We supply pocket toys to a large toy brand that reopens our price every year. It wants an interactive unicorn figure with a screen for a face, which children carry on a school bag and play with at a table.

1. It shows an animated face, plays sounds and songs, and reacts to voice and touch. Nothing has to move by itself.
2. The picture is at least 18 mm wide and 9 mm high.
3. Two controls can each be worked by one finger with no more than 2 N. Standing the toy on a table must not work them, and a 70 N push on one must do no harm.
4. It fits a child's hand and pocket: at most 90 mm high, 70 mm wide and 55 mm deep, without its bag clip.
5. It weighs less than 60 g with cells, because it hangs from a zip puller.
6. It comes with a clip that a child can open, and hangs head up.
7. It stands unaided on a tray tilted by 8 degrees.
8. One set of cells, of a kind sold in supermarkets, lasts three hours of unbroken play. A switch cuts the supply.
9. It is for ages three and up. Everything that stands out survives the 70 N toy pull test, in any direction. IEC 62115 applies: cells are reached only with a tool, and their polarity is marked.
10. It is used dry, indoors and on a bag. Dust and lint must stay off the picture.
11. We need 200,000 a year at US$5.00 or less ex works, cells included. Hand work is what we are asked to cut each year, so keep assembly short.

The designer's answer:

**What the brief asks of the structure**

- Weight: I plan for 50 g with cells. That is 0.49 N, or 0.25 N on each leg.
- Pull test: 70 N at the tip of a 13 mm horn gives 70 × 13 = 910 N·mm at its foot. At the tip of a 17 mm ear it gives about 1,190 N·mm. These cases size the roots.
- Energy: I estimate 15 mA over a game, so three hours take 45 mAh.

**Design decisions**

1. **Split the egg through the legs, ears and horn.** The body is 47.6 mm wide, about 44 mm deep and 2 mm thick in ABS. Its seam lies at y = 0, between face and back. Left and right halves would put the seam through the screen opening. A front and a rear half put it through the axes of legs, ears and horn, so flanges on those pieces are trapped when the shells close. They need neither glue nor screws, which saves hand work.

2. **Use three LR44 cells.** Two AAA cells weigh about 23 g against 6 g. They would bring the toy to about 67 g, over the limit. Three LR44 give 4.5 V and hold 130 mAh. Worn to 1.2 V and 5 ohms each, they still give 3 × 1.2 − 0.033 × 15 = 3.1 V in the loudest tone, enough for a 2.8 V rail. They lie in a row across the back, in a trough 20 mm long and 12 mm wide. A coil spring takes up cells between 5.0 and 5.4 mm high.

3. **Stack the face from front to back.** A 0.9 inch, 128 × 64 display gives a picture of about 20.4 × 10.2 mm. It sits at the widest part of the egg, centred 31.5 mm above the floor. A smoked polycarbonate lens hides it when dark, and a green ABS frame traps the lens's flange. Behind the 1.6 mm pocket floor, 1.5 mm foam is squeezed to 1 mm against the display and keeps lint out. The main board follows at y = −9.4. Its plugs end 2.1 mm in front of the seam and the cell bay starts 4.7 mm behind it, which leaves room for wires.

4. **Make the legs the controls.** Separate buttons would add two mouldings and two openings. The legs are needed anyway, and one moulding serves both sides. Two tactile switches with return springs would be four bought pieces. For the price aim I use one silicone mat, whose two domes are both spring and switch.
   - Each dome is fitted 0.2 mm short. I aim for 0.7 N at rest, about three times the leg's share of the weight, and 1.7 N where it gives way.
   - The carbon foot meets the leg board after 0.7 mm. At 1.1 mm a 5.2 mm shoulder meets a rib with a 4.2 mm hole. A 70 N thumb then gives 70 / 7.4 mm² = 9.5 MPa on the rib, and the board is spared.
   - A 7.6 mm square flange holds the leg in. It bears on about 12.5 mm² round the 6.8 mm hole: 70 / 12.5 = 5.6 MPa.
   - A sideways pull 4 mm above the floor gives 70 × 6.9 / 20 = 24 MPa in the groove above the shoe. At the very sole it gives 70 × 10.9 / 20 = 38 MPa.

5. **Size the shoes for standing.** The centre of mass is about 34.5 mm up. A tilt of 8 degrees moves its line by 34.5 × tan 8° = 4.8 mm. The sole reaches 8.8 mm forward and 8.9 mm back, which leaves about 4 mm for a centre of mass off the seam.

6. **Lock horn, hair, ears and tail by shape.** The horn has a 10 mm flange under the crown, and the ears have flanges inside the head. The hair is a front and a rear half, each cemented to its own shell, so the shells still part. The horn's foot lies over both. The tail has an oblong stem that cannot turn, and a 2 × 18 mm screw.

7. **Hang it from the back of the head.** Horn and hair take the crown, so the eye stands behind it, 59.5 mm up and 25 mm above the centre of mass. The toy hangs head up, but leans forward by about atan(16.6 / 25) = 34 degrees. A straight pull gives 70 / 13.8 mm² = 5 MPa beside the hole; a sideways one gives 70 × 4.7 / 12 = 27 MPa at the root. A cord loop joins eye and carabiner and lets the clip turn freely.

8. **Keep the cells behind a screwed door.** A tongue holds one end and a captive M2 screw in a heat-set insert the other. Polarity marks and cell outlines stand 0.3 mm proud on the trough's floor.

9. **Give sound its own openings.** A 20 mm speaker sits above the cells behind nine holes. The microphone listens through the right flank port. Its rubber boot presses on the port's seat and shuts it off from the speaker's air. The left port vents the speaker's back.

**Making**

- Shells, door, frame, lens, hair, horn, ears, tail, legs and display carrier: injection moulded, which 200,000 a year pays for. All are ABS except the lens, ears and legs, which are polycarbonate. Walls have draft, and most ribs are 1.2 mm against the 2 mm wall.
- Front shell: two side pins form the sound ports. Rear shell: two side pins form the eye.
- Horn and legs: sprayed, with the leg's sliding stem masked. The legs take a water-based paint made for polycarbonate.
- Key mat and microphone boot: pressed in silicone. The mat's feet are printed with carbon.
- Contacts: stamped brass, nickel plated. Cell spring: coiled music wire, plated. Gasket: die-cut foam.
- Boards: etched FR4. The leg board has gold-flashed combs.
- Bought: display, speaker, microphone, slide switch, cells, connectors, carabiner, cord, screws, insert and retaining washer.

**Assembly**

1. Rear shell: fit insert, contacts, switch and speaker. Slide in the leg board with its mat. Solder the wires and glue the harness into its fork.
2. Cement on the rear hair. Lay legs, ears and horn in their notches.
3. Front shell: cement on the front hair, lay in the lens and cement the frame over it.
4. Add the gasket. Fit board, carrier and display as one unit with two screws. Push in the booted microphone.
5. Plug in the leads, close the shells and drive four screws.
6. Fit cells, door and tail, then cord and carabiner.

Service: the door screw gives access to the cells. Four screws part the shells, and the harness unplugs.

**Check against the brief**

1. Face, sound, voice and touch: provided for; function to be tested.
2. Picture: met. The display gives about 20.4 × 10.2 mm. The lens's hollow is 20 mm wide in the middle and leaves at least 18 × 9 mm of it clear.
3. Controls: 1.7 N is an estimate; feel, standing and the 70 N push are to be tested.
4. Size: met, 80 mm high, about 62 mm over the ears and about 48.5 mm from frame to tail.
5. Mass: 50 g estimated; to be weighed.
6. Clip and hanging: head up by geometry, with the forward lean accepted. The gate is ordered to open at 3 N; to be tested.
7. Standing at 8 degrees: to be tested.
8. Three hours: 45 of 130 mAh by estimate. Small cells give less at this current, so to be tested. The slide switch cuts the supply.
9. Pull test: to be tested. Ears and legs are the weak spots, with about 36 MPa at the ear's neck for a pull across the tip and 38 MPa in the leg's groove for one at the sole, both close to the yield of ABS. A child could swallow a piece that snaps off, so ears and legs are polycarbonate, which yields at about 60 MPa and gives a margin of 60 / 38 = 1.6. It costs more than ABS, and the legs' paint is water-based because strong solvents would craze it. The carabiner is ordered for 100 N. The door needs a screwdriver and the marks are there.
10. Dust: to be tested. The lap joint stops at legs, crown and ears, so the display relies on its gasket.
11. Price: not costed. The dome mat, the shared leg and the trapped flanges serve it. Ten wires soldered by hand work against it.

I have not worked out a drop onto a hard floor; it needs a test.

design.py (build123d, millimetres) builds the pieces and their assembly, and ends with product, the parts list, where each made piece names the folder of its shop programs. Part 1 of 2:

FILE: design.py
import functools
import math

from build123d import *


# Body: an egg, split into a front and a rear shell at y = 0
HEIGHT = 80
EGG = [(0, 11), (6.5, 11.4), (12, 12.8), (18.8, 17.3), (22.9, 25.3), (23.8, 33), (22.2, 43.5), (18.8, 51.6), (14.7, 57.7), (8, 63.3), (0, 65.2)]  # radius, height
EGG_DEPTH = 0.92  # depth over width
WALL, RIB = 2, 1.2
DRAFT, BOSS_DRAFT = math.tan(math.radians(0.6)), math.tan(math.radians(1))  # ribs, bosses
SHUT_OFF = math.tan(math.radians(5))  # lean of faces on which the halves of a mould shut
VESTIGE = 0.6  # room for what is left of a gate
LEAD = 0.3  # lead-in chamfers
PLAY, RUNNING = 0.1, 0.2  # a side, of seated and of sliding pieces
LIP_IN, LIP_W, LIP_H = 1.1, 0.8, 1  # lap joint
BURIED = 24  # ribs and bosses run this far from the seam, into the wall
SHELL_SCREWS = [(s * x, z) for x, z in ((14.8, 20.2), (17.1, 43.3)) for s in (-1, 1)]
BOSS_D, BOSS_PROUD, WELL_D, WELL_Y = 4.2, 2, 4.4, 3.6  # the spigots of the bosses enter a millimetre before the lip
SCREW_D, SCREW_L = 2, 8  # thread-forming screws
PORT_Y, PORT_Z, PORT_CONE = -7.5, 26.5, [(18.6, 0.7), (22.4, 1.5)]  # sound ports in the flanks: x, radius
LUG_Y, LUG_Z, LUG_T, LUG_HOLE, LUG_RIM = 16.6, 59.5, 3, 3, 2.5  # eye for the cord, 25 above the centre of mass, so that the toy hangs head up

# Face
FACE_Z = 31.5
FRAME_W, FRAME_H, FRAME_R, FRAME_RIM, FRAME_PROUD = 25.6, 17, 3, 1.6, 0.9
FRAME_BOW = (0.9, 0.7)  # rise of the long and of the short sides
LENS_SUNK, LENS_T, LENS_FLANGE = 0.2, 1.1, 1
LENS_BORDER, LENS_STEP = 0.7, 0.5  # a sunken border round the domed pane
POCKET_Y, POCKET_T = -16.3, 1.6  # floor under frame and lens
FACE_GATE_W = 2.4  # frame and lens are gated on their backs, over a relief in that floor
APERTURE, APERTURE_R = (20.4, 10.6), 1
GASKET, GASKET_R = (26.6, 17, 1.5), 4
DISPLAY = (24, 15, 2)  # a panel cut to the maker's order
DISPLAY_Y = POCKET_Y + POCKET_T + GASKET[2] * 2 / 3  # the foam is squeezed by a third
FLEX_W, FLEX_T, FLEX_PADS_Z = 8, 0.15, 46
CARRIER_WALL, CARRIER_PEG_D, CARRIER_PEGS = 1.1, 1.6, [(-10.3, -6.6), (10.3, -6.6)]
STAKE_HEAD = [(1.6, 0), (1, 0.9)]  # of the pegs, melted over: radius, height

# Main board, in its own plane about the middle of the face
BOARD_T, BOARD_Y = 1, -9.4
BOARD_HALF = [(13.2, -8.8), (13.2, 0), (18, 0), (18, 8.5), (14, 8.5), (14, 12), (7.5, 18.5)]
BOARD_SCREWS, BOARD_SCREW_D, BOARD_SCREW_L = [(-15.6, 3.1), (15.6, 3.1)], 1.7, 5
BOARD_PILOTS, BOARD_PILOT_D, BOARD_PILOT_L = [(-15.6, 6.5), (15.6, 6.5)], 1.4, 2.4
SOCKETS = {7: (0, 4.5), 2: (-9.2, 4.5)}  # JST SH, by number of ways
SOCKET_H, PLUG_H = 4.25, 6.3

# Mane, in a front and a rear half that meet over the seam of the shells
MANE_TOP, MANE_SEAT_R = 67, 5.1
MANE_HEM = [(-180, 57), (-150, 57.8), (-120, 58.4), (-90, 57.7), (-68, 58.7), (-52, 59.1), (-45, 58.9), (-41, 58), (-38, 56.5), (-32, 54.3), (-25, 52.7),
            (-17, 51.9), (-9, 51.7), (0, 52.2), (13, 53.6), (29, 55.7), (46, 57.5), (60, 58), (76, 57.7), (90, 57.7), (120, 58.4), (150, 57.8)]  # angle from the front, height
MANE_WALL = (2.4, 1.4)  # at the crown, at the hem
FORELOCK = [((-1, 57), (11, 6.5), 2.6), ((-5, 58.5), (4.5, 3.8), 1.2)]  # the lock and its curl: middle, half size, swell
CURL_AT, CURL_PITCH, CURL_TURNS, CURL_WIDE, CURL_DEPTH = (-2.4, 60), 2.3, 1.7, 1.6, 1.9  # spiral groove in the forelock
MANE_PEG_X, MANE_PEG_D, PEG_END_Z = 8.2, 3.2, 60.6  # each half has half of either peg
MANE_GATE_Z, MANE_POCKET_D = 63, 2.2  # each half is gated on the flat of one peg, which faces a pocket in the other half

# Horn
HORN = [(5, 0), (4.7, 3), (3.9, 6.4), (3, 9.6), (2.2, 11.8)]  # radius, height
HORN_PEG_D, HORN_KEY, HORN_CORE = 6, 2.7, (2.8, 1.8, 8.5)  # its hollow: diameter at the mouth and at the end, height above the foot
CROWN_Z, HORN_FLANGE_D, HORN_FLANGE_T = 62, 10, 1.6  # the flange lies under a flat seat in both shells
HORN_END = CROWN_Z - PLAY / 2 - HORN_FLANGE_T - MANE_TOP

# Ears
EAR_ROOT, EAR_ANGLE = (17.5, 53.8), 33
EAR = [(-0.5, -4.7, 4.4, 3.1), (1, -5.6, 5, 3.3), (3, -6.2, 5.7, 3.4), (5.5, -6.1, 6.1, 3.4), (8, -5.3, 6, 3.3), (11, -3.7, 5.4, 2.9), (14, -1.7, 4.4, 2.1),
       (16, -0.1, 3.5, 1.3), (16.9, 0.9, 2.7, 0.7), (17.2, 1.5, 2.1, 0.25)]  # along, lower edge, upper edge, half thickness
EAR_HOLLOW = [(2.1, 0.2, 0.4, -3.4), (2.8, 0.2, 2.6, -1.7), (4.3, 0.3, 4.1, -0.2), (6.4, 0.4, 4.9, 0.6), (8.7, 0.7, 4.8, 0.6), (10.9, 1, 3.9, 0), (12.7, 1.2, 2.6, -1), (13.9, 1.3, 0.9, -2.6)]  # along, middle, half width, crease
EAR_SEAT, EAR_FLANGE, EAR_FLANGE_UP = -3.1, (1.5, 9.2, 11.6), 0.5  # flat seat in the shells; the flange along, across and high, and its middle
EAR_FLANGE_BACK = EAR_SEAT - PLAY - EAR_FLANGE[0]
EAR_CORE = [(EAR_FLANGE_BACK - PLAY, -3, 2.8, 1.4), (1.8, -2.7, 2.5, 1.1)]

# Legs
LEG_X, POST_D = 6.5, 6.4
WAIST_Z, WAIST_R, WAIST_DEPTH = 10.9, 0.8, 0.2  # a round groove in the post, above the shoe
TOE = [(0, 4.7, -8.8, 8.9), (0.6, 5.6, -10, 9.4), (1.5, 6.1, -10.8, 9.6), (2.6, 6.25, -11, 9.3), (3.7, 6.1, -10.6, 8.3), (4.7, 5.5, -9.4, 6.6),
       (5.4, 4.5, -7.7, 4.6), (5.7, 3.8, -6.5, 3.4), (5.9, 3, -5.2, 2.2)]  # height, half width, front, back
UPPER = [(1.8, 5.8, -6.6, 9.2), (4.2, 5.8, -6.3, 8.5), (6.5, 5.5, -5.8, 7.3), (8.3, 5.15, -5.3, 6.1), (9.3, 4.7, -4.8, 5.3), (9.8, 3.9, -4, 4.2)]
SHOE_CORE = [(0, 3.6, -7.2, 7.2), (3, 3.55, -6.4, 6.6), (5, 3.5, -4.6, 5.7), (8, 3.1, -3.3, 3.7)]
SEAT_Z, GUIDE_Z, GUIDE_T = 14.4, 20.4, 1.6  # seat of the flange, rib that guides the stem
FLANGE_W, FLANGE_T, SHOULDER_D, STEM_D, STEM_TOP = 7.6, 1.2, 5.2, 3.8, 23.2
HOUSING_W = 2 * (LEG_X + RUNNING + RIB) + FLANGE_W
STROKE = 1.1  # until the shoulder meets the guide rib

# Key mat of 55 Shore A, from the face of the leg board
# A dome holds its leg out with 0.7 N and gives way at 1.7 N. Its foot meets the board after 0.7 of the stroke; the rubber takes the other 0.4 with 5 N.
MAT, MAT_SQUEEZE, VENT = (23.6, 9, 1), 0.15, (1, 0.3)
KEY_D, KEY_H, KEY_PRELOAD, KEY_FOOT_D, KEY_GAP = 4, 4.2, 0.2, 3, 0.9
DOME_D, DOME_H, DOME_WALL = 6.4, 2.4, 0.5
NIBS, NIB_D = [(-10.2, -3), (10.2, -3)], 1.5
LEG_BOARD_Z = STEM_TOP + KEY_H - KEY_PRELOAD
LEG_BOARD_NOTCH_W = 1.3
BACKING_X = 5.2  # the ribs behind the leg board stand inboard of the keys, clear of the plus contact's tab and its window
LEG_BOARD_W, LEG_BOARD_Y, LEG_BOARD_NOTCH_Y = 24, (BOARD_Y + BOARD_T + PLAY, 4.6), 2
LEG_WIRES, LEG_WIRE_HOLE = [(x, -5.8) for x in (1.8, 0, -1.8)], 0.7

# Cell bay for three LR44 (IEC 11.6 x 5.4, and as low as 5), door and contacts
CELL_D, CELL_H = 11.6, 5.4
BAY_X, BAY_Y, BAY_Z, BAY_W = -2.65, 11.7, 30.5, 12
BAY_FLOOR = BAY_Y - CELL_D / 2
STRIP, CONTACT_W, CONTACT_H = 0.3, 13.4, 7
DIMPLE_D, DIMPLE_H, DIMPLE_AT = 2.1, 0.4, 4.9  # a little under the cells' axis, so that the door passes the spring
TAB_W, TAB_L, TAB_HOLE, TAB_HOLE_AT = 2, 2.8, 0.9, 1.7  # the tab's leg, past its bend
CELL_SPRING = dict(wire=0.35, outer=4.2, active_coils=3, free_length=5.4, fitted_length=2.8)  # 2.3 N on the highest cells, 1.2 N on the lowest
BAY_L = 2 * STRIP + CELL_SPRING["fitted_length"] + 3 * CELL_H + DIMPLE_H
CELLS_X = BAY_X - BAY_L / 2 + STRIP + CELL_SPRING["fitted_length"]  # minus end of the row
MARK, MARK_LINE, MARK_H, MARK_AT = 3, 0.7, 0.3, 3.9  # polarity marks to IEC 62115: size, stroke, height, and how far from the cells' axis
DOOR_W, DOOR_H, DOOR_R, DOOR_Y, DOOR_T = 29.6, 15, 4, 13, 1.6
DOOR_BOSS_D, DOOR_FILLETS = 6.4, (0.8, 0.6, 0.3)  # inside radii: between boss and rim, under the skin, at the root of the rib
TONGUE_W, TONGUE_L, TONGUE_T = 6.4, 1.3, 1.2
DOOR_SCREW_X, DOOR_SCREW_Y = 11.2, 14.8
INSERT_D, INSERT_L, INSERT_Y = 3, 3, DOOR_Y - RIB - 0.1  # heat-set insert M2 x 3

# Speaker, microphone, power switch and harness
SPEAKER_D, SPEAKER_RIM, SPEAKER_Y, SPEAKER_Z = 20, 1.4, 9.5, 48.5
GRILLE_Z, GRILLE_D, GRILLE_PITCH = 51.3, 1.3, 2.9
MIC_D, MIC_L, MIC_X, BOOT_D, BOOT_WAIST, BOOT_L = 4, 2.2, 14.2, 6.2, 5.4, 3
PORT_SEAT_X, SNOUT_D, SNOUT_BORE, SNOUT_SQUEEZE = 18.8, 2.8, 1.3, 0.4  # the boot's snout is pressed on a flat seat round the port
BOOT_TIP = PORT_SEAT_X + SNOUT_SQUEEZE - MIC_X
SWITCH, SWITCH_Y, SWITCH_Z, SWITCH_TRAVEL, KNOB_W, KNOB_L = (8.6, 3.7, 3.5), 17.3, 43.2, 2, 1.5, 3
SWITCH_PITCH = 2.5
FORK_W, FORK_Y, FORK_Z = 7, 2.6, 36.7  # where the seven wires of the harness are held, side by side

# Tail, about the axis of its screw
TAIL_X, TAIL_Y, TAIL_Z, TAIL_SEAT_Y = -3, 24, 16.8, 10
TAIL_STEM, TAIL_STEM_AT, TAIL_CORE = (9.4, 5.4), 1.5, (3.6, 2.2)  # an oblong stem, which can't turn; place and diameter of its core
TAIL_SCREW_Y, TAIL_SCREW_L, TAIL_BOSS_L = 23.4, 18, 5.4
TAIL = [(7.2, -1.4, 0, 0.4), (6.6, -3.4, 1.8, 1.3), (5, -5.8, 3.4, 1.9), (2.5, -7.6, 4, 2.2), (-0.5, -8.1, 3.6, 2.2), (-3.5, -7.4, 2.4, 2.1), (-6, -5.6, 0.8, 1.8), (-8, -3.4, -1, 1),
        (-8.6, -2.5, -1.7, 0.4)]  # along, lower edge, upper edge, half thickness

# Bought carabiner, about the rivet of its gate
BAR_D, BEND_R, TANG_TIP, TANG_L = 2.4, 3.6, 1.5, 3.9
TANG_T, TANG_W = 1, 4.6
HEEL_L, HEEL_ANGLE, SPINE_L = 7, 160, 28
BACK_ANGLE = 135  # the top bar slopes toward the spine, so that a load slides next to it
NOSE_L, NOSE_W, NOSE_FLAT, CATCH_AT = 5, 3, 3.2, (1.7, 0.3)  # the flat nose hooks behind a pin in the gate, so far from its tip
GATE_D, GATE_HEEL, GATE_LAP, GATE_SLOT, GATE_SLOT_END, GATE_OPENS = 2.6, 1.5, 2.9, 1.1, 3, 47
RIVET_D, RIVET_HEAD_D = 1, 1.5
SPINE_WAY = Vector(1, 0).rotate(Axis.Z, 180 - HEEL_ANGLE)
TOP_WAY = SPINE_WAY.rotate(Axis.Z, -BACK_ANGLE)
HEEL_CENTRE = Vector(TANG_TIP - HEEL_L, BEND_R)
BACK_CENTRE = HEEL_CENTRE + SPINE_WAY * SPINE_L
TOP_L = (BEND_R - BACK_CENTRE.Y) / TOP_WAY.Y
NOSE_TIP = (BACK_CENTRE + TOP_WAY * TOP_L).X - NOSE_L
CATCH = (NOSE_TIP + CATCH_AT[0], CATCH_AT[1])
HANG, HANG_SLOPE, HANG_ROLL, HANG_TURN = (-9.3, 29, 19.3), 38, 5, 11  # centre of the back corner; below level; about its length; in its plane
CORD_D, CORD_BIGHT, SLEEVE = 1.2, 2.6, (2.2, 4)  # the loop that it hangs on, its radius in the eye, and its crimp sleeve

SITS = (Align.CENTER, Align.CENTER, Align.MIN)


# ---------------------------------------------------------------- shared forms

@functools.cache
def egg_line(inset=0.0):
    """The side line of the body from belly to crown, or a line that far inside it."""
    ends = [Vector(1, 0, 0), Vector(-1, 0, 0)]
    if not inset:
        return Edge.make_spline([Vector(r, 0, z) for r, z in EGG], ends, scale=False)
    skin = egg_line()
    return Edge.make_spline([skin @ (k / 16) + (skin % (k / 16)).cross(Vector(0, 1, 0)) * inset for k in range(17)], ends, scale=False)


@functools.cache
def egg(side, inset=0.0):
    """The front (-1) or rear (1) half of the body as a solid."""
    line = egg_line(inset)
    with BuildPart() as half:
        revolve(Face(Wire([line, Edge.make_line(line @ 1, line @ 0)])), Axis((0, 0, 0), (0, 0, side)), 180)
    return half.part.scale((1, EGG_DEPTH, 1), about=(0, 0, 0))


def seam_line(inset, y):
    """The outline of the body at the seam, that far inside it and moved to y."""
    return Wire([egg_line(inset), egg_line(inset).mirror(Plane.YZ)]).translate((0, y, 0))


def seam_band(outer, inner, y0, y1, lead=0.0):
    """A band that follows the seam between two insets, with a lead-in on its outer edge at y1."""
    if not lead:
        return Solid.extrude(Face(seam_line(outer, y0), [seam_line(inner, y0)]), (0, y1 - y0, 0))
    outside = Solid.make_loft([seam_line(outer, y0), seam_line(outer, y1 - lead), seam_line(outer + lead, y1)], ruled=True)
    return outside.cut(Solid.extrude(Face(seam_line(inner, y0 - 1)), (0, y1 - y0 + 2, 0)))


def across(y, x=0, z=0):
    """A sketch plane parallel to the seam."""
    return Plane((x, y, z), x_dir=(1, 0, 0), z_dir=(0, -1, 0))


def block(w, h, y0, y1, x=0, z=0, r=0, draft=DRAFT):
    """A block along y, w by h at y0, that widens toward y1."""
    with BuildPart() as part:
        for y, more in ((y0, 0), (y1, abs(y1 - y0) * draft)):
            with BuildSketch(across(y, x, z)):
                if r:
                    RectangleRounded(w + 2 * more, h + 2 * more, r + more)
                else:
                    Rectangle(w + 2 * more, h + 2 * more)
        loft(ruled=True)
    return part.part


def rib(w, h, y0, y1, x=0, z=0, edges=Axis.X, lead=LEAD):
    """A block whose tip at y0 has a lead-in on the two edges along that axis."""
    with BuildPart() as part:
        add(block(w, h, y0, y1, x, z))
        chamfer(part.faces().sort_by(Axis.Y)[0 if y0 < y1 else -1].edges().filter_by(edges), lead)
    return part.part


def turned(profile, x=0, z=0):
    """A round body along y from its (radius, y) points."""
    with BuildPart() as part:
        with BuildSketch(Plane((x, 0, z))):
            with BuildLine():
                Polyline((0, profile[0][1]), *profile, (0, profile[-1][1]), close=True)
            make_face()
        revolve(axis=Axis((x, 0, z), (0, 1, 0)))
    return part.part


def post(d, y0, y1, x=0, z=0, draft=BOSS_DRAFT):
    """A round boss or bore along y, d across at y0, that widens toward y1."""
    return turned([(d / 2, y0), (d / 2 + abs(y1 - y0) * draft, y1)], x, z)


def pilot(screw_d, y0, y1, x=0, z=0):
    """The hole of a thread-forming screw, with its lead-in at y0."""
    r, way = 0.4 * screw_d, math.copysign(1, y1 - y0)
    return turned([(r + LEAD, y0), (r, y0 + way * LEAD), (r - abs(y1 - y0) * DRAFT, y1)], x, z)


def barrel(inset, y0, y1, draft=DRAFT):
    """The bowed outline of the screen frame, inset, along y; it widens toward y1."""
    with BuildPart() as part:
        for y, less in ((y0, inset), (y1, inset - abs(y1 - y0) * draft)):
            w, h = FRAME_W / 2 - less, FRAME_H / 2 - less
            x, z = w - FRAME_BOW[1], h - FRAME_BOW[0]
            with BuildSketch(across(y, z=FACE_Z)) as outline:
                with BuildLine():
                    for s in (1, -1):
                        ThreePointArc((s * x, s * z), (0, s * h), (-s * x, s * z))
                        ThreePointArc((s * x, -s * z), (s * w, 0), (s * x, s * z))
                make_face()
                fillet(outline.vertices(), max(FRAME_R - less, 0.8))
        loft(ruled=True)
    return part.part


def keyed(d, key, length):
    """A peg or its hole along z with a flat on its +x side."""
    with BuildPart() as part:
        with BuildSketch():
            Circle(d / 2)
            split(bisect_by=Plane.YZ.offset(key), keep=Keep.BOTTOM)
        extrude(amount=length)
    return part.part


def leaf_form(rows, ruled=False):
    """A smooth body along x through ellipses (x, lower edge, upper edge, half thickness)."""
    with BuildPart() as part:
        for x, low, high, thick in rows:
            with BuildSketch(Plane((x, 0, (low + high) / 2), x_dir=(0, 0, 1), z_dir=(1, 0, 0))):
                Ellipse((high - low) / 2, thick)
        loft(ruled=ruled)
    return part.part


def shoe_form(rows, ruled=False):
    """A smooth body along z through ellipses (z, half width, front, back)."""
    with BuildPart() as part:
        for z, half, front, back in rows:
            with BuildSketch(Plane((0, (front + back) / 2, z), x_dir=(0, 1, 0), z_dir=(0, 0, 1))):
                Ellipse((back - front) / 2, half)
        loft(ruled=ruled)
    return part.part


def ear_neck(x0, x1, more=0.0):
    """The section of the ear's root, larger by more, along the ear's axis."""
    _, low, high, thick = EAR[0]
    with BuildPart() as part:
        with BuildSketch(Plane((x0, 0, (low + high) / 2), x_dir=(0, 0, 1), z_dir=(1, 0, 0))):
            Ellipse((high - low) / 2 + more, thick + more)
        extrude(amount=x1 - x0)
    return part.part


def ear_place(side):
    return Pos(side * EAR_ROOT[0], 0, EAR_ROOT[1]) * Rot(0, -side * EAR_ANGLE, 0)


def at_both_ears(shape):
    """A shape drawn about the right ear, in its place and mirrored."""
    right = ear_place(1) * shape
    return [right, right.mirror(Plane.YZ)]


# ---------------------------------------------------------------- shells

def leg_guides(side):
    """One shell's half of the leg housing: the seat of the flanges, the guide rib and three walls that carry it."""
    wall_x = (HOUSING_W - RIB) / 2
    with BuildPart() as guides:
        add(block(HOUSING_W, 4, 0, side * BURIED, z=SEAT_Z - 2.03))
        add(block(HOUSING_W, GUIDE_T, 0, side * BURIED, z=GUIDE_Z + GUIDE_T / 2 + 0.02))
        for x in (-wall_x, 0, wall_x):
            add(block(RIB, GUIDE_Z - SEAT_Z + 1, 0, side * BURIED, x, (GUIDE_Z + SEAT_Z) / 2))
    return guides.part


def flange_seats(side):
    """One shell's half of the flat seats for the flanges of horn and ears."""
    return [block(HORN_FLANGE_D + 3, 3, 0, side * BURIED, z=CROWN_Z + 1.5), *at_both_ears(block(3, EAR_FLANGE[2] + 0.4, 0, side * BURIED, EAR_SEAT + 1.5, EAR_FLANGE_UP))]


def lip_gaps(more):
    """The lap joint stops short of the legs, the crown and the ears, by more a side."""
    widths = (HOUSING_W, EGG[0][1]), (2 * MANE_PEG_X + MANE_PEG_D + 1, CROWN_Z + 2)
    return [*(block(w + 2 * more, 12, -2, 2, z=z, draft=0) for w, z in widths), *at_both_ears(block(8, EAR_FLANGE[2] + 2 * more, -2, 2, z=EAR_FLANGE_UP, draft=0))]


@functools.cache
def seam_openings():
    """What passes between the shells: leg posts and stems, ears, the horn's peg and the mane's pegs."""
    with BuildPart() as holes:
        with Locations((-LEG_X, 0, 0), (LEG_X, 0, 0)):
            with Locations((0, 0, EGG[0][1] - 1)):
                Cylinder(POST_D / 2 + RUNNING, 6, align=SITS)
            with Locations((0, 0, GUIDE_Z - 1)):
                Cylinder(STEM_D / 2 + RUNNING, GUIDE_T + 2, align=SITS)
        add(at_both_ears(ear_neck(EAR_SEAT - 0.5, 1, PLAY + 0.05)))
        add(horn_socket())
        with Locations((-MANE_PEG_X, 0, PEG_END_Z - 2), (MANE_PEG_X, 0, PEG_END_Z - 2)):
            Cylinder(MANE_PEG_D / 2 + PLAY, 7, align=SITS)
    return holes.part


def flank_port(side):
    """A conical sound port, drawn on outward as the pin that forms it."""
    (x0, r0), (x1, r1) = PORT_CONE
    return Pos(0, PORT_Y, PORT_Z) * Rot(0, 0, -90 * side) * turned([(r0, x0), (r1, x1), (r1 + 1, x1 + 20)])


def lug_pin(side):
    """One flared half of the eye for the cord, drawn on outward as the pin that forms it."""
    r, flare = LUG_HOLE / 2, 0.8
    return Pos(0, LUG_Y, LUG_Z) * Rot(0, 0, -90 * side) * turned([(r, 0), (r + 0.05, LUG_T / 2 + PLAY - flare), (r + flare, LUG_T / 2 + PLAY), (r + flare, 40)])


def polarity_marks():
    """Raised on the floor of the trough: minus and plus on one side of the cells, their three outlines on the other."""
    with BuildPart() as marks:
        with BuildSketch(across(BAY_FLOOR + MARK_H, CELLS_X, BAY_Z)):
            with Locations((MARK / 2, MARK_AT), (3 * CELL_H - MARK / 2, MARK_AT)):
                Rectangle(MARK, MARK_LINE)
            with Locations((3 * CELL_H - MARK / 2, MARK_AT)):
                Rectangle(MARK_LINE, MARK)
            with Locations((1.5 * CELL_H, -MARK_AT)), GridLocations(CELL_H, 0, 3, 1):
                Rectangle(MARK / 2, MARK)
                Rectangle(MARK / 2, 2 * MARK / 3, align=(Align.MAX, Align.CENTER))
        extrude(amount=MARK_H + 0.2)
    return marks.part


def frame_pocket():
    """The seat of frame and lens, the opening in its floor, and the relief under their gates."""
    reach = FRAME_W - APERTURE[0]
    relief = block(reach, FACE_GATE_W + 2 * VESTIGE, POCKET_Y + VESTIGE, POCKET_Y - LEAD, APERTURE[0] / 2, FACE_Z, r=LEAD)
    return [barrel(-PLAY, POCKET_Y, -BURIED), block(*APERTURE, POCKET_Y + 2, POCKET_Y - 1, z=FACE_Z, r=APERTURE_R, draft=0), relief]


def make_front_shell():
    with BuildPart() as fittings:
        add([leg_guides(-1), *flange_seats(-1)])
        add(barrel(-PLAY - RIB, POCKET_Y + POCKET_T, -BURIED))
        for x, z in SHELL_SCREWS:
            add(post(BOSS_D, 0, -BURIED, x, z))
            add(block(4, RIB, -0.5, -BURIED, x + math.copysign(3, x), z))
        for x, z in BOARD_SCREWS:
            add(post(2 * BOARD_SCREW_D + 0.2, BOARD_Y, -BURIED, x, FACE_Z + z))
        r, tip = BOARD_PILOT_D / 2, BOARD_Y + BOARD_PILOT_L
        for x, z in BOARD_PILOTS:
            add(turned([(r - LEAD, tip), (r, tip - 2 * LEAD), (r, BOARD_Y), (r + 0.2, BOARD_Y), (r + 0.4, -BURIED)], x, FACE_Z + z))
            add(block(RIB, 2, BOARD_Y - 0.3, -BURIED, x, FACE_Z + z - 1.2))
        # Seat round the port, with a ramp, and fork for the microphone's boot
        add(rib(4, SNOUT_D + 0.4, PORT_Y + SNOUT_D / 2 + 1.7, -BURIED, PORT_SEAT_X + 2, PORT_Z, Axis.Z, 1.5))
        add(block(RIB, BOOT_WAIST + 3.6, PORT_Y + BOOT_WAIST / 2, -BURIED, MIC_X + BOOT_L / 2, PORT_Z - 0.4))
        with BuildSketch(Plane((MIC_X, PORT_Y + 3, PORT_Z), x_dir=(0, 1, 0), z_dir=(1, 0, 0))):
            SlotCenterToCenter(6, BOOT_WAIST - PLAY)
        extrude(amount=BOOT_L, mode=Mode.SUBTRACT)
        add(egg(-1, WALL / 2), mode=Mode.INTERSECT)
    with BuildPart() as lip:
        add(seam_band(LIP_IN, LIP_IN + LIP_W, 0, LIP_H, LEAD))
        add(lip_gaps(0.7), mode=Mode.SUBTRACT)
    with BuildPart() as shell:
        add(egg(-1))
        add(egg(-1, WALL), mode=Mode.SUBTRACT)
        add(fittings.part)
        add(lip.part)
        add([turned([(BOSS_D / 2, 0), (BOSS_D / 2, BOSS_PROUD - LEAD), (BOSS_D / 2 - LEAD, BOSS_PROUD)], x, z) for x, z in SHELL_SCREWS])
        add(frame_pocket(), mode=Mode.SUBTRACT)
        add([pilot(SCREW_D, BOSS_PROUD, -9, x, z) for x, z in SHELL_SCREWS], mode=Mode.SUBTRACT)
        add([pilot(BOARD_SCREW_D, BOARD_Y, BOARD_Y + BOARD_T - BOARD_SCREW_L - 0.8, x, FACE_Z + z) for x, z in BOARD_SCREWS], mode=Mode.SUBTRACT)
        add([seam_openings(), flank_port(-1), flank_port(1)], mode=Mode.SUBTRACT)
    return shell.part


def tongue_window():
    """The opening under the wall that takes the door's tongue, with room for the gate on its tip; its far corner follows the skin."""
    with BuildPart() as window:
        add(block(TONGUE_L + 2 * VESTIGE, TONGUE_W + 2 * RUNNING, DOOR_Y + TONGUE_T + PLAY, INSERT_Y - PLAY, -(DOOR_W + TONGUE_L) / 2, BAY_Z, draft=SHUT_OFF))
        chamfer(window.faces().sort_by(Axis.Y)[-1].edges().sort_by(Axis.X)[0], VESTIGE)
    return window.part


def tail_stem(more, y0, y1):
    """The tail's stem along y with its tip at y0, larger by more a side."""
    with BuildPart() as part:
        for y, grown in ((y0, more - LEAD), (y0 + LEAD, more), (y1, more + (y1 - y0) * DRAFT)):
            with BuildSketch(across(y, TAIL_STEM_AT)):
                SlotOverall(TAIL_STEM[0] + 2 * grown, TAIL_STEM[1] + 2 * grown)
        loft(ruled=True)
    return part.part


def make_rear_shell():
    floor_y, bay_back = INSERT_Y, BAY_FLOOR - RIB
    with BuildPart() as fittings:
        add([leg_guides(1), *flange_seats(1)])
        add(at_both_ears(rib(RIB, 4, 0, BURIED, EAR_FLANGE_BACK - PLAY - RIB / 2, edges=Axis.Z)))  # behind each ear's flange: it stays put until the shells are shut
        add([post(WELL_D + 2.3, 0, BURIED, x, z) for x, z in SHELL_SCREWS])
        add(block(DOOR_W + 3, DOOR_H + 3, floor_y, BURIED, z=BAY_Z, r=DOOR_R + 1.5))
        add(post(SPEAKER_D + 2.6, SPEAKER_Y - SPEAKER_RIM - 0.5, BURIED, z=SPEAKER_Z))
        add(post(SPEAKER_D - 1.4, SPEAKER_Y, BURIED, z=SPEAKER_Z, draft=-BOSS_DRAFT), mode=Mode.SUBTRACT)
        add(block(SWITCH[0] + 2.3, SWITCH[1] + 2.3, SWITCH_Y - 3, BURIED, z=SWITCH_Z))
        with Locations((TAIL_X, 0, TAIL_Z)):
            add([tail_stem(1.5, TAIL_SEAT_Y - RIB, BURIED), post(BOSS_D + 1, TAIL_SEAT_Y - TAIL_BOSS_L, TAIL_SEAT_Y)])
        add(egg(1, WALL / 2), mode=Mode.INTERSECT)
    with BuildPart() as bay:
        add(block(RIB, 2, PORT_Y + BOOT_WAIST / 2, floor_y + 0.8, MIC_X + BOOT_L / 2, PORT_Z, draft=0.045))  # tapered finger that shuts the microphone's fork
        add(block(BAY_L + 2 * RIB, BAY_W + 2 * RIB + 0.2, bay_back, floor_y + 0.5, BAY_X, BAY_Z, r=1))
        add(post(2 * INSERT_D, floor_y - INSERT_L - LEAD, floor_y + 0.5, DOOR_SCREW_X, BAY_Z))
        # The leg board slides in under a rib behind each key; a third rib squeezes the mat against it, and a key meets its notch
        add([rib(RIB, 2.4, -3, bay_back + 0.5, x, LEG_BOARD_Z + BOARD_T + PLAY + 1.2) for x in (-BACKING_X, BACKING_X)])
        add(rib(RIB, 2.4, -3, bay_back + 0.5, z=LEG_BOARD_Z - MAT[2] + MAT_SQUEEZE - 1.2, lead=0.6))
        add(block(LEG_BOARD_NOTCH_W - LEAD, 3, LEG_BOARD_NOTCH_Y + 0.5, bay_back + 0.5, z=LEG_BOARD_Z))
        add([rib(RIB, 1.8, FORK_Y - 1.4, bay_back + 0.5, s * (FORK_W + RIB) / 2, FORK_Z, Axis.Z) for s in (-1, 1)])  # fork for the harness
    with BuildPart() as lug:
        r = LUG_HOLE / 2 + LUG_RIM
        add(block(LUG_T, 2 * r, LUG_Y + r, 5, z=LUG_Z))
        fillet(lug.faces().sort_by(Axis.Y)[-1].edges().filter_by(Axis.X), r - 0.2)
        fillet([e for e in lug.edges() if e.center().Y > 6 and abs(e.center().X) > 1], 0.5)
        add([egg(1, WALL / 2), lug_pin(-1), lug_pin(1)], mode=Mode.SUBTRACT)
    with BuildPart() as shell:
        add(egg(1))
        add(egg(1, WALL), mode=Mode.SUBTRACT)
        add(fittings.part)
        add([bay.part, lug.part])
        add(seam_band(LIP_IN - PLAY, WALL + PLAY, -1, LIP_H + 0.2).cut(*lip_gaps(0.4)), mode=Mode.SUBTRACT)
        add(seam_openings(), mode=Mode.SUBTRACT)
        socket_r, free_r = BOSS_D / 2 + PLAY, SCREW_D / 2 + 0.15
        well = [(socket_r + LEAD, -1), (socket_r + LEAD, 0), (socket_r, LEAD), (socket_r, BOSS_PROUD), (free_r, BOSS_PROUD), (free_r, WELL_Y), (WELL_D / 2, WELL_Y), (WELL_D / 2 + 20 * BOSS_DRAFT, WELL_Y + 20)]
        add([turned(well, x, z) for x, z in SHELL_SCREWS], mode=Mode.SUBTRACT)
        # Door recess, cell trough, and a groove and a window for each contact
        add(block(DOOR_W + 2 * RUNNING, DOOR_H + 2 * RUNNING, DOOR_Y, BURIED, z=BAY_Z, r=DOOR_R + RUNNING), mode=Mode.SUBTRACT)
        add([tongue_window(), block(BAY_L, BAY_W, BAY_FLOOR, DOOR_Y + 1, BAY_X, BAY_Z)], mode=Mode.SUBTRACT)
        for s in (-1, 1):
            add(block(STRIP + 3 * PLAY, CONTACT_W + 2 * PLAY, BAY_FLOOR + CONTACT_H - 1.6, DOOR_Y + 1, BAY_X + s * (BAY_L - STRIP - PLAY) / 2, BAY_Z), mode=Mode.SUBTRACT)
            add(block(1, TAB_W + 0.6, bay_back - 0.01, BAY_FLOOR + 1, BAY_X + s * (BAY_L / 2 - 0.5), BAY_Z, draft=0), mode=Mode.SUBTRACT)
        add(polarity_marks())
        # The insert is melted in from inside, so that the screw draws it against the floor
        r, mouth = INSERT_D / 2, floor_y - INSERT_L - LEAD
        add(turned([(r + LEAD, mouth), (r, mouth + LEAD), (r, floor_y), (1.15, floor_y), (1.15, DOOR_Y + 1)], DOOR_SCREW_X, BAY_Z), mode=Mode.SUBTRACT)
        # Speaker seat, grille, and a notch for the switch's wires
        seat_r, rim_y = SPEAKER_D / 2 + 0.15, SPEAKER_Y - SPEAKER_RIM - 0.5
        add(turned([(seat_r + LEAD, rim_y), (seat_r, rim_y + LEAD), (seat_r, SPEAKER_Y)], z=SPEAKER_Z), mode=Mode.SUBTRACT)
        add([post(GRILLE_D, 12, BURIED, x, z) for x, z in grille()], mode=Mode.SUBTRACT)
        add(block(4.6, 2.2, 13.5, rim_y - 1, 8.6, SWITCH_Z), mode=Mode.SUBTRACT)
        # Switch pocket, slot for its knob, and a dish for the fingernail
        add(block(SWITCH[0] + 2 * PLAY, SWITCH[1] + 2 * PLAY, SWITCH_Y, SWITCH_Y - 3.5, z=SWITCH_Z), mode=Mode.SUBTRACT)
        add(block(KNOB_W + SWITCH_TRAVEL + 2 * (RUNNING + PLAY), KNOB_W + 2 * (RUNNING + PLAY), SWITCH_Y - 1, BURIED, z=SWITCH_Z), mode=Mode.SUBTRACT)
        add(block(7.6, 3.8, SWITCH_Y + 1.8, BURIED, z=SWITCH_Z, r=1.2, draft=0.1), mode=Mode.SUBTRACT)
        with Locations((TAIL_X, 0, TAIL_Z)):
            add([tail_stem(PLAY, TAIL_SEAT_Y, BURIED), pilot(SCREW_D, TAIL_SEAT_Y, TAIL_SEAT_Y - TAIL_BOSS_L - 0.5)], mode=Mode.SUBTRACT)
    return shell.part


def grille():
    """Sound holes: one in the middle, six round it and two more at the sides."""
    ring = [(GRILLE_PITCH * math.cos(math.radians(a)), GRILLE_Z + GRILLE_PITCH * math.sin(math.radians(a))) for a in range(0, 360, 60)]
    return [(0, GRILLE_Z), *ring, *((s * 1.5 * GRILLE_PITCH, ring[4][1]) for s in (-1, 1))]


def make_battery_door():
    beside_boss, under_skin, rib_root = DOOR_FILLETS
    roof = lambda part: max((f for f in part.faces() if f.normal_at().Y > 0.7), key=lambda f: f.area)
    with BuildPart() as room:
        add(block(DOOR_W - 2 * RIB, DOOR_H - 2 * RIB, DOOR_Y, BURIED, z=BAY_Z, r=DOOR_R - RIB, draft=-DRAFT))
        add(post(DOOR_BOSS_D, DOOR_Y, BURIED, DOOR_SCREW_X, BAY_Z), mode=Mode.SUBTRACT)
        upright = room.edges().filter_by_position(Axis.Y, DOOR_Y + 1, BURIED - 1).filter_by_position(Axis.X, DOOR_SCREW_X, DOOR_W)
        fillet(upright.filter_by_position(Axis.Z, BAY_Z - DOOR_BOSS_D / 2, BAY_Z + DOOR_BOSS_D / 2), beside_boss)
        add(egg(1, DOOR_T), mode=Mode.INTERSECT)
        fillet(roof(room.part).edges(), under_skin)
        add(block(3 * CELL_H - 2, 1, BAY_Y + CELL_D / 2 + PLAY, BURIED, CELLS_X + 1.5 * CELL_H, BAY_Z, r=0.4), mode=Mode.SUBTRACT)  # rib that keeps the cells down
        fillet(roof(room.part).inner_wires()[0].edges(), rib_root)
    with BuildPart() as door:
        add(block(DOOR_W, DOOR_H, DOOR_Y, BURIED, z=BAY_Z, r=DOOR_R, draft=-DRAFT))
        add(egg(1), mode=Mode.INTERSECT)
        add(room.part, mode=Mode.SUBTRACT)
        with BuildSketch(Plane.XY.offset(BAY_Z - TONGUE_W / 2)):
            x = -DOOR_W / 2 - TONGUE_L
            Polygon((x, DOOR_Y), (x + TONGUE_L + 0.5, DOOR_Y), (x + TONGUE_L + 0.5, DOOR_Y + TONGUE_T), (x + LEAD, DOOR_Y + TONGUE_T), (x, DOOR_Y + TONGUE_T - LEAD), align=None)
        extrude(amount=TONGUE_W)
        add(turned([(2.1, DOOR_Y), (2.1, DOOR_Y + 0.6), (1.1, DOOR_Y + 0.6), (1.1, DOOR_SCREW_Y), (2.15, DOOR_SCREW_Y), (2.3, BURIED)], DOOR_SCREW_X, BAY_Z), mode=Mode.SUBTRACT)
    return door.part


# ---------------------------------------------------------------- face

def skin_edges(part):
    """The edges round the face that looks forward."""
    return max((f for f in part.faces() if f.geom_type != GeomType.PLANE and f.normal_at().Y < -0.7), key=lambda f: f.area).edges()


def make_screen_frame():
    with BuildPart() as frame:
        add(barrel(0, POCKET_Y, -BURIED, -DRAFT))
        add(egg(-1, -FRAME_PROUD), mode=Mode.INTERSECT)
        add(barrel(FRAME_RIM, POCKET_Y, -BURIED, -DRAFT), mode=Mode.SUBTRACT)
        fillet(skin_edges(frame.part), 0.55)
        add(barrel(0.95, POCKET_Y, POCKET_Y - LENS_FLANGE, 0), mode=Mode.SUBTRACT)  # rebate for the lens
    return frame.part


def make_lens():
    with BuildPart() as room:
        add(barrel(FRAME_RIM + PLAY + LENS_T, POCKET_Y, -BURIED, -DRAFT))
        add(egg(-1, LENS_SUNK + LENS_STEP + LENS_T), mode=Mode.INTERSECT)
    with BuildPart() as pane:
        add(barrel(FRAME_RIM + PLAY + LENS_BORDER, POCKET_Y, -BURIED, -DRAFT))
        add(egg(-1, LENS_SUNK), mode=Mode.INTERSECT)
        chamfer(skin_edges(pane.part), LEAD)
    with BuildPart() as lens:
        add(barrel(FRAME_RIM + PLAY, POCKET_Y, -BURIED, -DRAFT))
        add(egg(-1, LENS_SUNK + LENS_STEP), mode=Mode.INTERSECT)
        add([pane.part, barrel(1.05, POCKET_Y, POCKET_Y - LENS_FLANGE, 0)])
        add(room.part, mode=Mode.SUBTRACT)
    return lens.part


def make_display_gasket():
    with BuildPart() as gasket:
        with BuildSketch():
            RectangleRounded(*GASKET[:2], GASKET_R)
            RectangleRounded(*APERTURE, APERTURE_R, mode=Mode.SUBTRACT)
        extrude(amount=GASKET[2])
    return gasket.part


def make_display():
    """The panel, face at y = 0, with its flat tail reaching back to the board."""
    back, land, top = DISPLAY[2], BOARD_Y - DISPLAY_Y, FLEX_PADS_Z - FACE_Z
    with BuildPart() as display:
        add(block(*DISPLAY[:2], 0, back, draft=0))
        with BuildSketch(Plane.YZ):
            way = [(back, DISPLAY[1] / 2 - 1), (back, DISPLAY[1] / 2 + 2), (land, top - 1.6), (land, top + 1.2)]
            with BuildLine():
                Polyline(*way, *((y - FLEX_T, z) for y, z in reversed(way)), close=True)
            make_face()
        extrude(amount=FLEX_W / 2, both=True)
    return display.part


def carrier_tray(peg_end):
    """A tray, with the seat of the display at y = 0. peg_end: the pegs' (radius, height) behind the board."""
    w, h, back = DISPLAY[0] + 2 * PLAY, DISPLAY[1] + 2 * PLAY, BOARD_Y - DISPLAY_Y - DISPLAY[2]
    with BuildPart() as carrier:
        add([block(w + 2 * CARRIER_WALL, h + 2 * CARRIER_WALL, 0, y, r=1.2, draft=-DRAFT) for y in (-1.2, back)])
        add([block(w, h, 0, -1.2, draft=0.05), block(w, h, CARRIER_WALL, back, r=0.5)], mode=Mode.SUBTRACT)
        add(block(FLEX_W + 1, 4, 0, -2, z=h / 2 + 1, draft=0), mode=Mode.SUBTRACT)
        r = CARRIER_PEG_D / 2
        peg = [(r + 0.4, 0.5), (r + 0.35, back), (r, back), *((radius, back + BOARD_T + y) for radius, y in ((r, 0), *peg_end))]
        add([turned(peg, x, z) for x, z in CARRIER_PEGS])
    return carrier.part


def make_display_carrier():
    """As set: its pegs are heat-staked over the main board."""
    return carrier_tray(STAKE_HEAD)


# ---------------------------------------------------------------- boards

def main_board_outline():
    return [*BOARD_HALF, *((-x, y) for x, y in reversed(BOARD_HALF))]


def main_board_holes():
    return [(*at, d + 2 * PLAY) for places, d in ((BOARD_SCREWS, BOARD_SCREW_D), (CARRIER_PEGS, CARRIER_PEG_D), (BOARD_PILOTS, BOARD_PILOT_D)) for at in places]


def leg_board_outline():
    half = [(LEG_BOARD_W / 2, LEG_BOARD_Y[0]), (LEG_BOARD_W / 2, LEG_BOARD_Y[1]), (LEG_BOARD_NOTCH_W / 2, LEG_BOARD_Y[1]), (LEG_BOARD_NOTCH_W / 2, LEG_BOARD_NOTCH_Y)]
    return [*half, *((-x, y) for x, y in reversed(half))]


def leg_board_holes():
    return [(*at, LEG_WIRE_HOLE) for at in LEG_WIRES] + [(*at, NIB_D) for at in NIBS]


def bare_board(outline, holes):
    with BuildPart() as board:
        with BuildSketch() as blank:
            Polygon(*outline, align=None)
            fillet(blank.vertices(), 0.6)
            for x, y, d in holes:
                with Locations((x, y)):
                    Circle(d / 2, mode=Mode.SUBTRACT)
        extrude(amount=BOARD_T)
    return board.part


def make_main_board():
    return bare_board(main_board_outline(), main_board_holes())


def make_leg_board():
    return bare_board(leg_board_outline(), leg_board_holes())


# ---------------------------------------------------------------- mane, horn, ears, tail

@functools.cache
def mane_form():
    """The hair as a solid: rings from the horn's seat down to the hem, where it turns into the head."""
    line, steps, start = egg_line(), 200, 4.4
    pace = line.length / 3 / steps
    shares = [1 - k / 3 / steps for k in range(steps + 1)]
    side, outward = [line @ f for f in shares], [(line % f).cross(Vector(0, -1, 0)) for f in shares]

    def head(turn, run, lift=0.0):
        k, f = int(run / pace), run / pace % 1
        p = (side[k] + outward[k] * lift) * (1 - f) + (side[k + 1] + outward[k + 1] * lift) * f
        return Vector(p.X * math.sin(math.radians(turn)), -EGG_DEPTH * p.X * math.cos(math.radians(turn)), p.Z)

    def run_to(z):
        k = next(k for k, p in enumerate(side) if p.Z < z)
        return (k - (z - side[k].Z) / (side[k - 1].Z - side[k].Z)) * pace

    hem_line = Edge.make_spline([Vector(turn / 4, run_to(z)) for turn, z in (*MANE_HEM, (180, MANE_HEM[0][1]))], [Vector(1, 0)] * 2, scale=False)
    hem = [(4 * p.X, p.Y) for p in hem_line.positions([k / 500 for k in range(501)])]
    border = [tuple(head(*p)) for p in hem]
    spiral = []
    for k in range(int(60 * CURL_TURNS) + 1):
        r, a = CURL_PITCH * k / 60, math.radians(180 - 360 * CURL_TURNS + 6 * k)
        spiral.append((CURL_AT[0] + CURL_WIDE * r * math.cos(a), CURL_AT[1] + r * math.sin(a)))

    def hair(turn, share):
        (a, run_a), (b, run_b) = next(pair for pair in zip(hem, hem[1:]) if pair[1][0] > turn)
        run = start + (run_a + (run_b - run_a) * (turn - a) / (b - a) - start) * share
        root = tuple(head(turn, run))
        gap = min(math.dist(root, p) for p in border) if share < 1 else 0
        rounding = lambda radius: math.sqrt(1 - max(1 - gap / radius, 0) ** 2)
        p = head(turn, run, (MANE_WALL[1] + (MANE_WALL[0] - MANE_WALL[1]) * max(1 - (run - start) / 13, 0)) * rounding(1.1))
        if p.Y < 0:
            swell = sum(high * math.exp(-math.hypot((p.X - x) / w, (p.Z - z) / h) ** 3) for (x, z), (w, h), high in FORELOCK)
            groove = CURL_DEPTH * math.exp(-(min(math.hypot((p.X - x) / CURL_WIDE, p.Z - z) for x, z in spiral) / 0.65) ** 2)
            p -= Vector(0, (swell - groove * min(swell / 2.4, 1)) * rounding(2.6) * min(share * 5, 1), 0)
        return p

    def strand(turn, count=56):
        points = [Vector(0, -MANE_SEAT_R, MANE_TOP).rotate(Axis.Z, turn), *(hair(turn, f) for f in (*(k / 50 for k in range(4, 48)), 0.96, 0.975, 0.988, 0.997, 1))]
        p, base = points[-1], min(z for _, z in MANE_HEM) - 0.7
        points += [Vector(p.X * inward, p.Y * inward, p.Z + (base - p.Z) * down - sag) for inward, down, sag in ((0.97, 0, 0.35), (0.93, 0.05, 0.7), (0.87, 0.3, 0.7), (0.82, 0.65, 0.4), (0.78, 1, 0))]
        return Wire.make_polygon(points, close=False).positions([k / (count - 1) for k in range(count)])

    turns = [*range(-180, -60, 10), *range(-60, -48, 4), *range(-48, -30, 2), *(2.5 * k for k in range(-12, 10)), *range(25, 60, 5), *range(60, 180, 10)]
    rings = zip(*map(strand, turns))
    return Solid.make_loft([Wire([Edge.make_spline(list(ring), periodic=True, parameters=[*turns, 180])]) for ring in rings])


def mane_pegs():
    r = MANE_PEG_D / 2
    peg = Rot(90, 0, 0) * turned([(r - LEAD, PEG_END_Z), (r, PEG_END_Z + LEAD), (r, PEG_END_Z + 3.7)])
    return [Pos(x, 0, 0) * peg for x in (-MANE_PEG_X, MANE_PEG_X)]


def horn_socket():
    return Pos(0, 0, CROWN_Z - 1) * keyed(HORN_PEG_D + 2 * PLAY, HORN_KEY + PLAY, MANE_TOP - CROWN_Z + 2)


def lug_notch():
    """Where the eye for the cord comes through the hair; it is open to the hem."""
    return block(LUG_T + 4 * PLAY, 20, 4, BURIED, z=LUG_Z + LUG_HOLE / 2 + LUG_RIM + RUNNING - 10)


def gate_pocket(side):
    """In the seam face of that half of the mane, for the gate of the other half."""
    return post(MANE_POCKET_D, 0, side * VESTIGE, -side * MANE_PEG_X, MANE_GATE_Z, draft=-LEAD)


def mane_half(side):
    """The front (-1) or rear (1) half. Its pegs stand in the shell's notches and the horn's foot lies over it, so it can leave no way."""
    with BuildPart() as mane:
        add(mane_form())
        add([egg(-1), egg(1)], mode=Mode.SUBTRACT)
        add(mane_pegs())
        add([horn_socket(), lug_notch(), gate_pocket(side)], mode=Mode.SUBTRACT)
        Box(2 * BURIED, BURIED, 2 * HEIGHT, align=(Align.CENTER, Align.MIN if side > 0 else Align.MAX, Align.MIN), mode=Mode.INTERSECT)
    return mane.part


def make_mane():
    return mane_half(-1)


def make_rear_mane():
    return mane_half(1)


def horn_core():
    """The hollow, drawn on outward as the pin that forms it."""
    mouth, end, top = HORN_CORE
    return Rot(90, 0, 0) * turned([(mouth / 2, HORN_END - 20), (mouth / 2, HORN_END), (end / 2, top)])

def make_horn():
    tip, r, flange_r = HEIGHT - MANE_TOP, HORN_PEG_D / 2, HORN_FLANGE_D / 2
    flange_top, lean = HORN_END + HORN_FLANGE_T, 0.06  # the flat faces lean a little, for draft
    with BuildPart() as horn:
        with BuildSketch(Plane.XZ) as side:
            with BuildLine():
                add(Edge.make_spline([Vector(*p) for p in ((HORN[0][0], PLAY + lean), *HORN[1:], (0, tip))], [Vector(-0.02, 1).normalized(), Vector(-1, 0)], scale=False))
                Polyline((0, tip), (0, PLAY), (HORN_KEY, PLAY), (HORN[0][0], PLAY + lean))  # the foot stands just clear of the mane
            make_face()
            fillet(side.vertices().sort_by(Axis.X)[-1], LEAD)
            Polygon((0, HORN_END), (r / 2, HORN_END), (flange_r, HORN_END + 2 * lean), (flange_r, flange_top - LEAD), (flange_r - LEAD, flange_top - lean), (HORN_KEY, flange_top), (0, flange_top), align=None)
        revolve(axis=Axis.Z)
        with Locations((0, 0, flange_top - LEAD)):
            add(keyed(HORN_PEG_D, HORN_KEY, 2 * LEAD - flange_top))
        add(horn_core(), mode=Mode.SUBTRACT)
    return horn.part


def make_right_ear():
    with BuildPart() as hollow:
        for x, middle, half, crease in EAR_HOLLOW:
            with BuildSketch(Plane((x, 0, middle), x_dir=(0, 0, 1), z_dir=(1, 0, 0))):
                with BuildLine():
                    for s in (1, -1):
                        ThreePointArc((0, -crease), (s * 0.62 * half, 1.5 - 0.62 * crease), (s * 1.08 * half, 4))
                    Line((1.08 * half, 4), (-1.08 * half, 4))
                make_face()
        loft()
    with BuildPart() as flange:
        add([rib(EAR_FLANGE[0], 2 * EAR_FLANGE[2], s * EAR_FLANGE[1] / 2, 0, EAR_FLANGE_BACK + EAR_FLANGE[0] / 2, edges=Axis.Z) for s in (-1, 1)])
        with BuildSketch(Plane.YZ), Locations((0, EAR_FLANGE_UP)):
            RectangleRounded(EAR_FLANGE[1] + PLAY, EAR_FLANGE[2], 2.2)
        extrude(amount=2 * EAR_FLANGE_BACK, mode=Mode.INTERSECT)
    with BuildPart() as ear:
        add(leaf_form(EAR))
        add(hollow.part, mode=Mode.SUBTRACT)
        add([ear_neck(EAR_SEAT - LEAD, EAR[0][0]), flange.part])
        add(leaf_form(EAR_CORE, ruled=True), mode=Mode.SUBTRACT)
    return ear.part


def make_left_ear():
    with BuildPart() as ear:
        add(make_right_ear())
        mirror(about=Plane.YZ, mode=Mode.REPLACE)
    return ear.part


def tail_well():
    """The way of the tail's screw, and the well for its head."""
    head_y, seat = TAIL_SCREW_Y - TAIL_Y, TAIL_SEAT_Y - TAIL_Y
    return turned([(SCREW_D / 2 + PLAY, seat), (SCREW_D / 2 + PLAY + (head_y - seat) * DRAFT, head_y), (WELL_D / 2 - PLAY, head_y), (WELL_D / 2, 5)])


def make_tail():
    seat = TAIL_SEAT_Y - TAIL_Y
    with BuildPart() as tail:
        add(leaf_form(TAIL))
        add(tail_stem(0, seat, -0.3))
        add([tail_well(), post(TAIL_CORE[1], -1, seat - 1, TAIL_CORE[0], draft=DRAFT)], mode=Mode.SUBTRACT)
    return tail.part


# ---------------------------------------------------------------- legs

def leg_core():
    """The hollow that is drawn out through the sole."""
    with BuildPart() as core:
        add(shoe_form(SHOE_CORE, ruled=True))
        with Locations((0, 0, SHOE_CORE[-1][0])):
            Cone(1.5, 1, 10.5, align=SITS)
    return core.part


def make_leg():
    stop_z = GUIDE_Z - STROKE
    with BuildPart() as leg:
        add([shoe_form(TOE), shoe_form(UPPER)])
        with BuildSketch(Plane.YZ):
            Polygon((0, 8), (POST_D / 2, 8), (POST_D / 2, SEAT_Z + 0.5), (SHOULDER_D / 2, SEAT_Z + 0.5), (SHOULDER_D / 2, stop_z), (STEM_D / 2, stop_z),
                    (STEM_D / 2, STEM_TOP - 0.5), (STEM_D / 2 - 0.5, STEM_TOP), (0, STEM_TOP), align=None)
            with Locations((POST_D / 2 + WAIST_R - WAIST_DEPTH, WAIST_Z)):
                Circle(WAIST_R, mode=Mode.SUBTRACT)
        revolve(axis=Axis.Z)
        with BuildSketch(Plane.XY.offset(SEAT_Z)):
            RectangleRounded(FLANGE_W, FLANGE_W, 0.8)
        extrude(amount=FLANGE_T)
        chamfer(leg.faces().filter_by(Plane.XY).filter_by_position(Axis.Z, SEAT_Z - PLAY, SEAT_Z + PLAY)[0].outer_wire().edges(), LEAD)
        add(leg_core(), mode=Mode.SUBTRACT)
    return leg.part


def mat_air():
    """The room under each key, round its foot, and a vent from there to the mat's edge."""
    room = [(DOME_D / 2, 0), (DOME_D / 2, MAT[2]), (KEY_D / 2, DOME_H), (KEY_FOOT_D / 2, DOME_H), (KEY_FOOT_D / 2, KEY_GAP)]
    with BuildPart() as air:
        with Locations((-LEG_X, 0), (LEG_X, 0)):
            add(Rot(90, 0, 0) * turned(room))
            Box(VENT[0], MAT[1] / 2, VENT[1], align=(Align.CENTER, Align.MIN, Align.MIN))
    return air.part


def make_key_mat():
    """Free, with the board's face at z = 0. The feet of its two keys are printed with carbon, and bridge the combs of the leg board."""
    run, rise = (DOME_D - KEY_D) / 2, DOME_H - MAT[2]
    wall = DOME_WALL * math.hypot(run, rise)
    with BuildPart() as key:
        with BuildSketch(Plane.XZ):
            Polygon((0, 0), (DOME_D / 2, 0), (DOME_D / 2 + wall / rise, MAT[2]), (KEY_D / 2, DOME_H + wall / run), (KEY_D / 2, KEY_H - LEAD), (KEY_D / 2 - LEAD, KEY_H), (0, KEY_H), align=None)
        revolve(axis=Axis.Z)
    nib = [(NIB_D / 2, 0), (NIB_D / 2, -BOARD_T), (NIB_D / 2 + LEAD, -BOARD_T), (NIB_D / 2 - LEAD, -BOARD_T - 1.5)]
    with BuildPart() as mat:
        with BuildSketch():
            RectangleRounded(*MAT[:2], 1)
            with Locations((0, LEG_BOARD_NOTCH_Y)):
                Rectangle(LEG_BOARD_NOTCH_W, MAT[1], align=(Align.CENTER, Align.MIN), mode=Mode.SUBTRACT)
        extrude(amount=MAT[2])
        with Locations((-LEG_X, 0), (LEG_X, 0)):
            add(key.part)
        with Locations(*NIBS):
            add(Rot(90, 0, 0) * turned(nib))
        add(mat_air(), mode=Mode.SUBTRACT)
    return mat.part


# ---------------------------------------------------------------- cell contact, microphone boot

def contact_half(tab):
    """Half the outline of a contact whose tab is that long: shoulders on the bay's floor, and a wing in each groove."""
    side = BAY_W / 2 - RUNNING
    return [(-tab, TAB_W / 2), (0, TAB_W / 2), (0, side), (CONTACT_H - 1.3, side), (CONTACT_H - 0.9, CONTACT_W / 2), (CONTACT_H, CONTACT_W / 2)]


def contact_plate(tab):
    """Back at z = 0. The dimple meets the plus pole at one end of the bay, and centres the spring at the other."""
    with BuildPart() as plate:
        with BuildSketch():
            Polygon(*((x, -y) for x, y in contact_half(tab)), *reversed(contact_half(tab)), align=None)
        extrude(amount=STRIP)
        for z, mode in ((STRIP, Mode.ADD), (0, Mode.SUBTRACT)):
            with Locations((DIMPLE_AT, 0, z)):
                Cone(DIMPLE_D / 2 + DIMPLE_H, DIMPLE_D / 2, DIMPLE_H, align=SITS, mode=mode)
    return plate.part


def make_cell_contact():
    """As set: the tab is bent over behind the bay, which holds the contact in."""
    with BuildPart() as contact:
        add(contact_plate(RIB))
        with BuildSketch(Plane.XZ):
            with BuildLine():
                bend = JernArc((-RIB, STRIP / 2), (-1, 0), 1.5 * STRIP, 90)
                Line(bend @ 1, bend @ 1 + (bend % 1) * TAB_L)
            trace(line_width=STRIP)
        extrude(amount=TAB_W / 2, both=True)
        with Locations((-RIB - 1.5 * STRIP, 0, -STRIP - TAB_HOLE_AT)):
            Cylinder(TAB_HOLE / 2, 2 * STRIP, rotation=(0, 90, 0), mode=Mode.SUBTRACT)
    return contact.part


def make_cell_spring():
    with BuildPart() as spring:
        with BuildSketch():
            Circle(CELL_SPRING["outer"] / 2)
            Circle(CELL_SPRING["outer"] / 2 - CELL_SPRING["wire"], mode=Mode.SUBTRACT)
        extrude(amount=CELL_SPRING["fitted_length"])
    return spring.part


def make_microphone_boot():
    with BuildPart() as boot:
        with BuildSketch(Plane.XZ):
            rim = (BOOT_L - RIB + PLAY) / 2  # the waist grips the fork
            half = [(BOOT_D / 2, 0), (BOOT_D / 2, rim), (BOOT_WAIST / 2, rim)]
            Polygon((0, 0), *half, *((r, BOOT_L - z) for r, z in reversed(half)), (MIC_D / 2 + 0.2, BOOT_L), (SNOUT_D / 2, BOOT_TIP), (0, BOOT_TIP), align=None)
        revolve(axis=Axis.Z)
        Cylinder(MIC_D / 2 - 0.12, MIC_L, align=SITS, mode=Mode.SUBTRACT)
        Cylinder(SNOUT_BORE / 2, BOOT_TIP, align=SITS, mode=Mode.SUBTRACT)
        chamfer(boot.edges().filter_by(GeomType.CIRCLE).filter_by(lambda e: e.radius < MIC_D / 2).sort_by(Axis.Z)[0], 0.2)
    return boot.part


# ---------------------------------------------------------------- bought parts

def make_carabiner_loop():
    flat_end, nose_end = TANG_TIP - TANG_L, NOSE_TIP + NOSE_FLAT
    round_from, round_to = flat_end - 1.2 * BAR_D, NOSE_TIP + NOSE_L - LEAD
    with BuildPart() as loop:
        with BuildLine() as way:
            heel = Line((round_from, 0), (HEEL_CENTRE.X, 0))
            heel = JernArc(heel @ 1, heel % 1, BEND_R, -HEEL_ANGLE)
            spine = Line(heel @ 1, heel @ 1 + SPINE_WAY * SPINE_L)
            corner = JernArc(spine @ 1, spine % 1, BEND_R, -BACK_ANGLE)
            top = Line(corner @ 1, corner @ 1 + TOP_WAY * TOP_L)
            corner = JernArc(top @ 1, top % 1, BEND_R, HEEL_ANGLE + BACK_ANGLE - 360)
            Line(corner @ 1, (round_to, 0))
        with BuildSketch(Plane.YZ.offset(round_from)):
            Circle(BAR_D / 2)
        sweep(path=way.wire())
        for bar_x, flat_x, wide, length in ((round_from, flat_end, TANG_W, TANG_L), (round_to, nose_end, NOSE_W, -NOSE_FLAT)):
            with BuildSketch(Plane.YZ.offset(bar_x)):
                Circle(BAR_D / 2)
            with BuildSketch(Plane.YZ.offset(flat_x)) as flat:
                SlotOverall(wide, TANG_T)
            loft()
            extrude(flat.sketch, amount=length)
        Cylinder(RIVET_D / 2 + 0.03, BAR_D, mode=Mode.SUBTRACT)
        with BuildSketch(), Locations((CATCH[0] - PLAY / 2, CATCH[1] + NOSE_W / 2)):
            SlotOverall(NOSE_W + RIVET_D, RIVET_D + 2 * PLAY, rotation=90)
        extrude(amount=BAR_D, both=True, mode=Mode.SUBTRACT)
    return loop.part
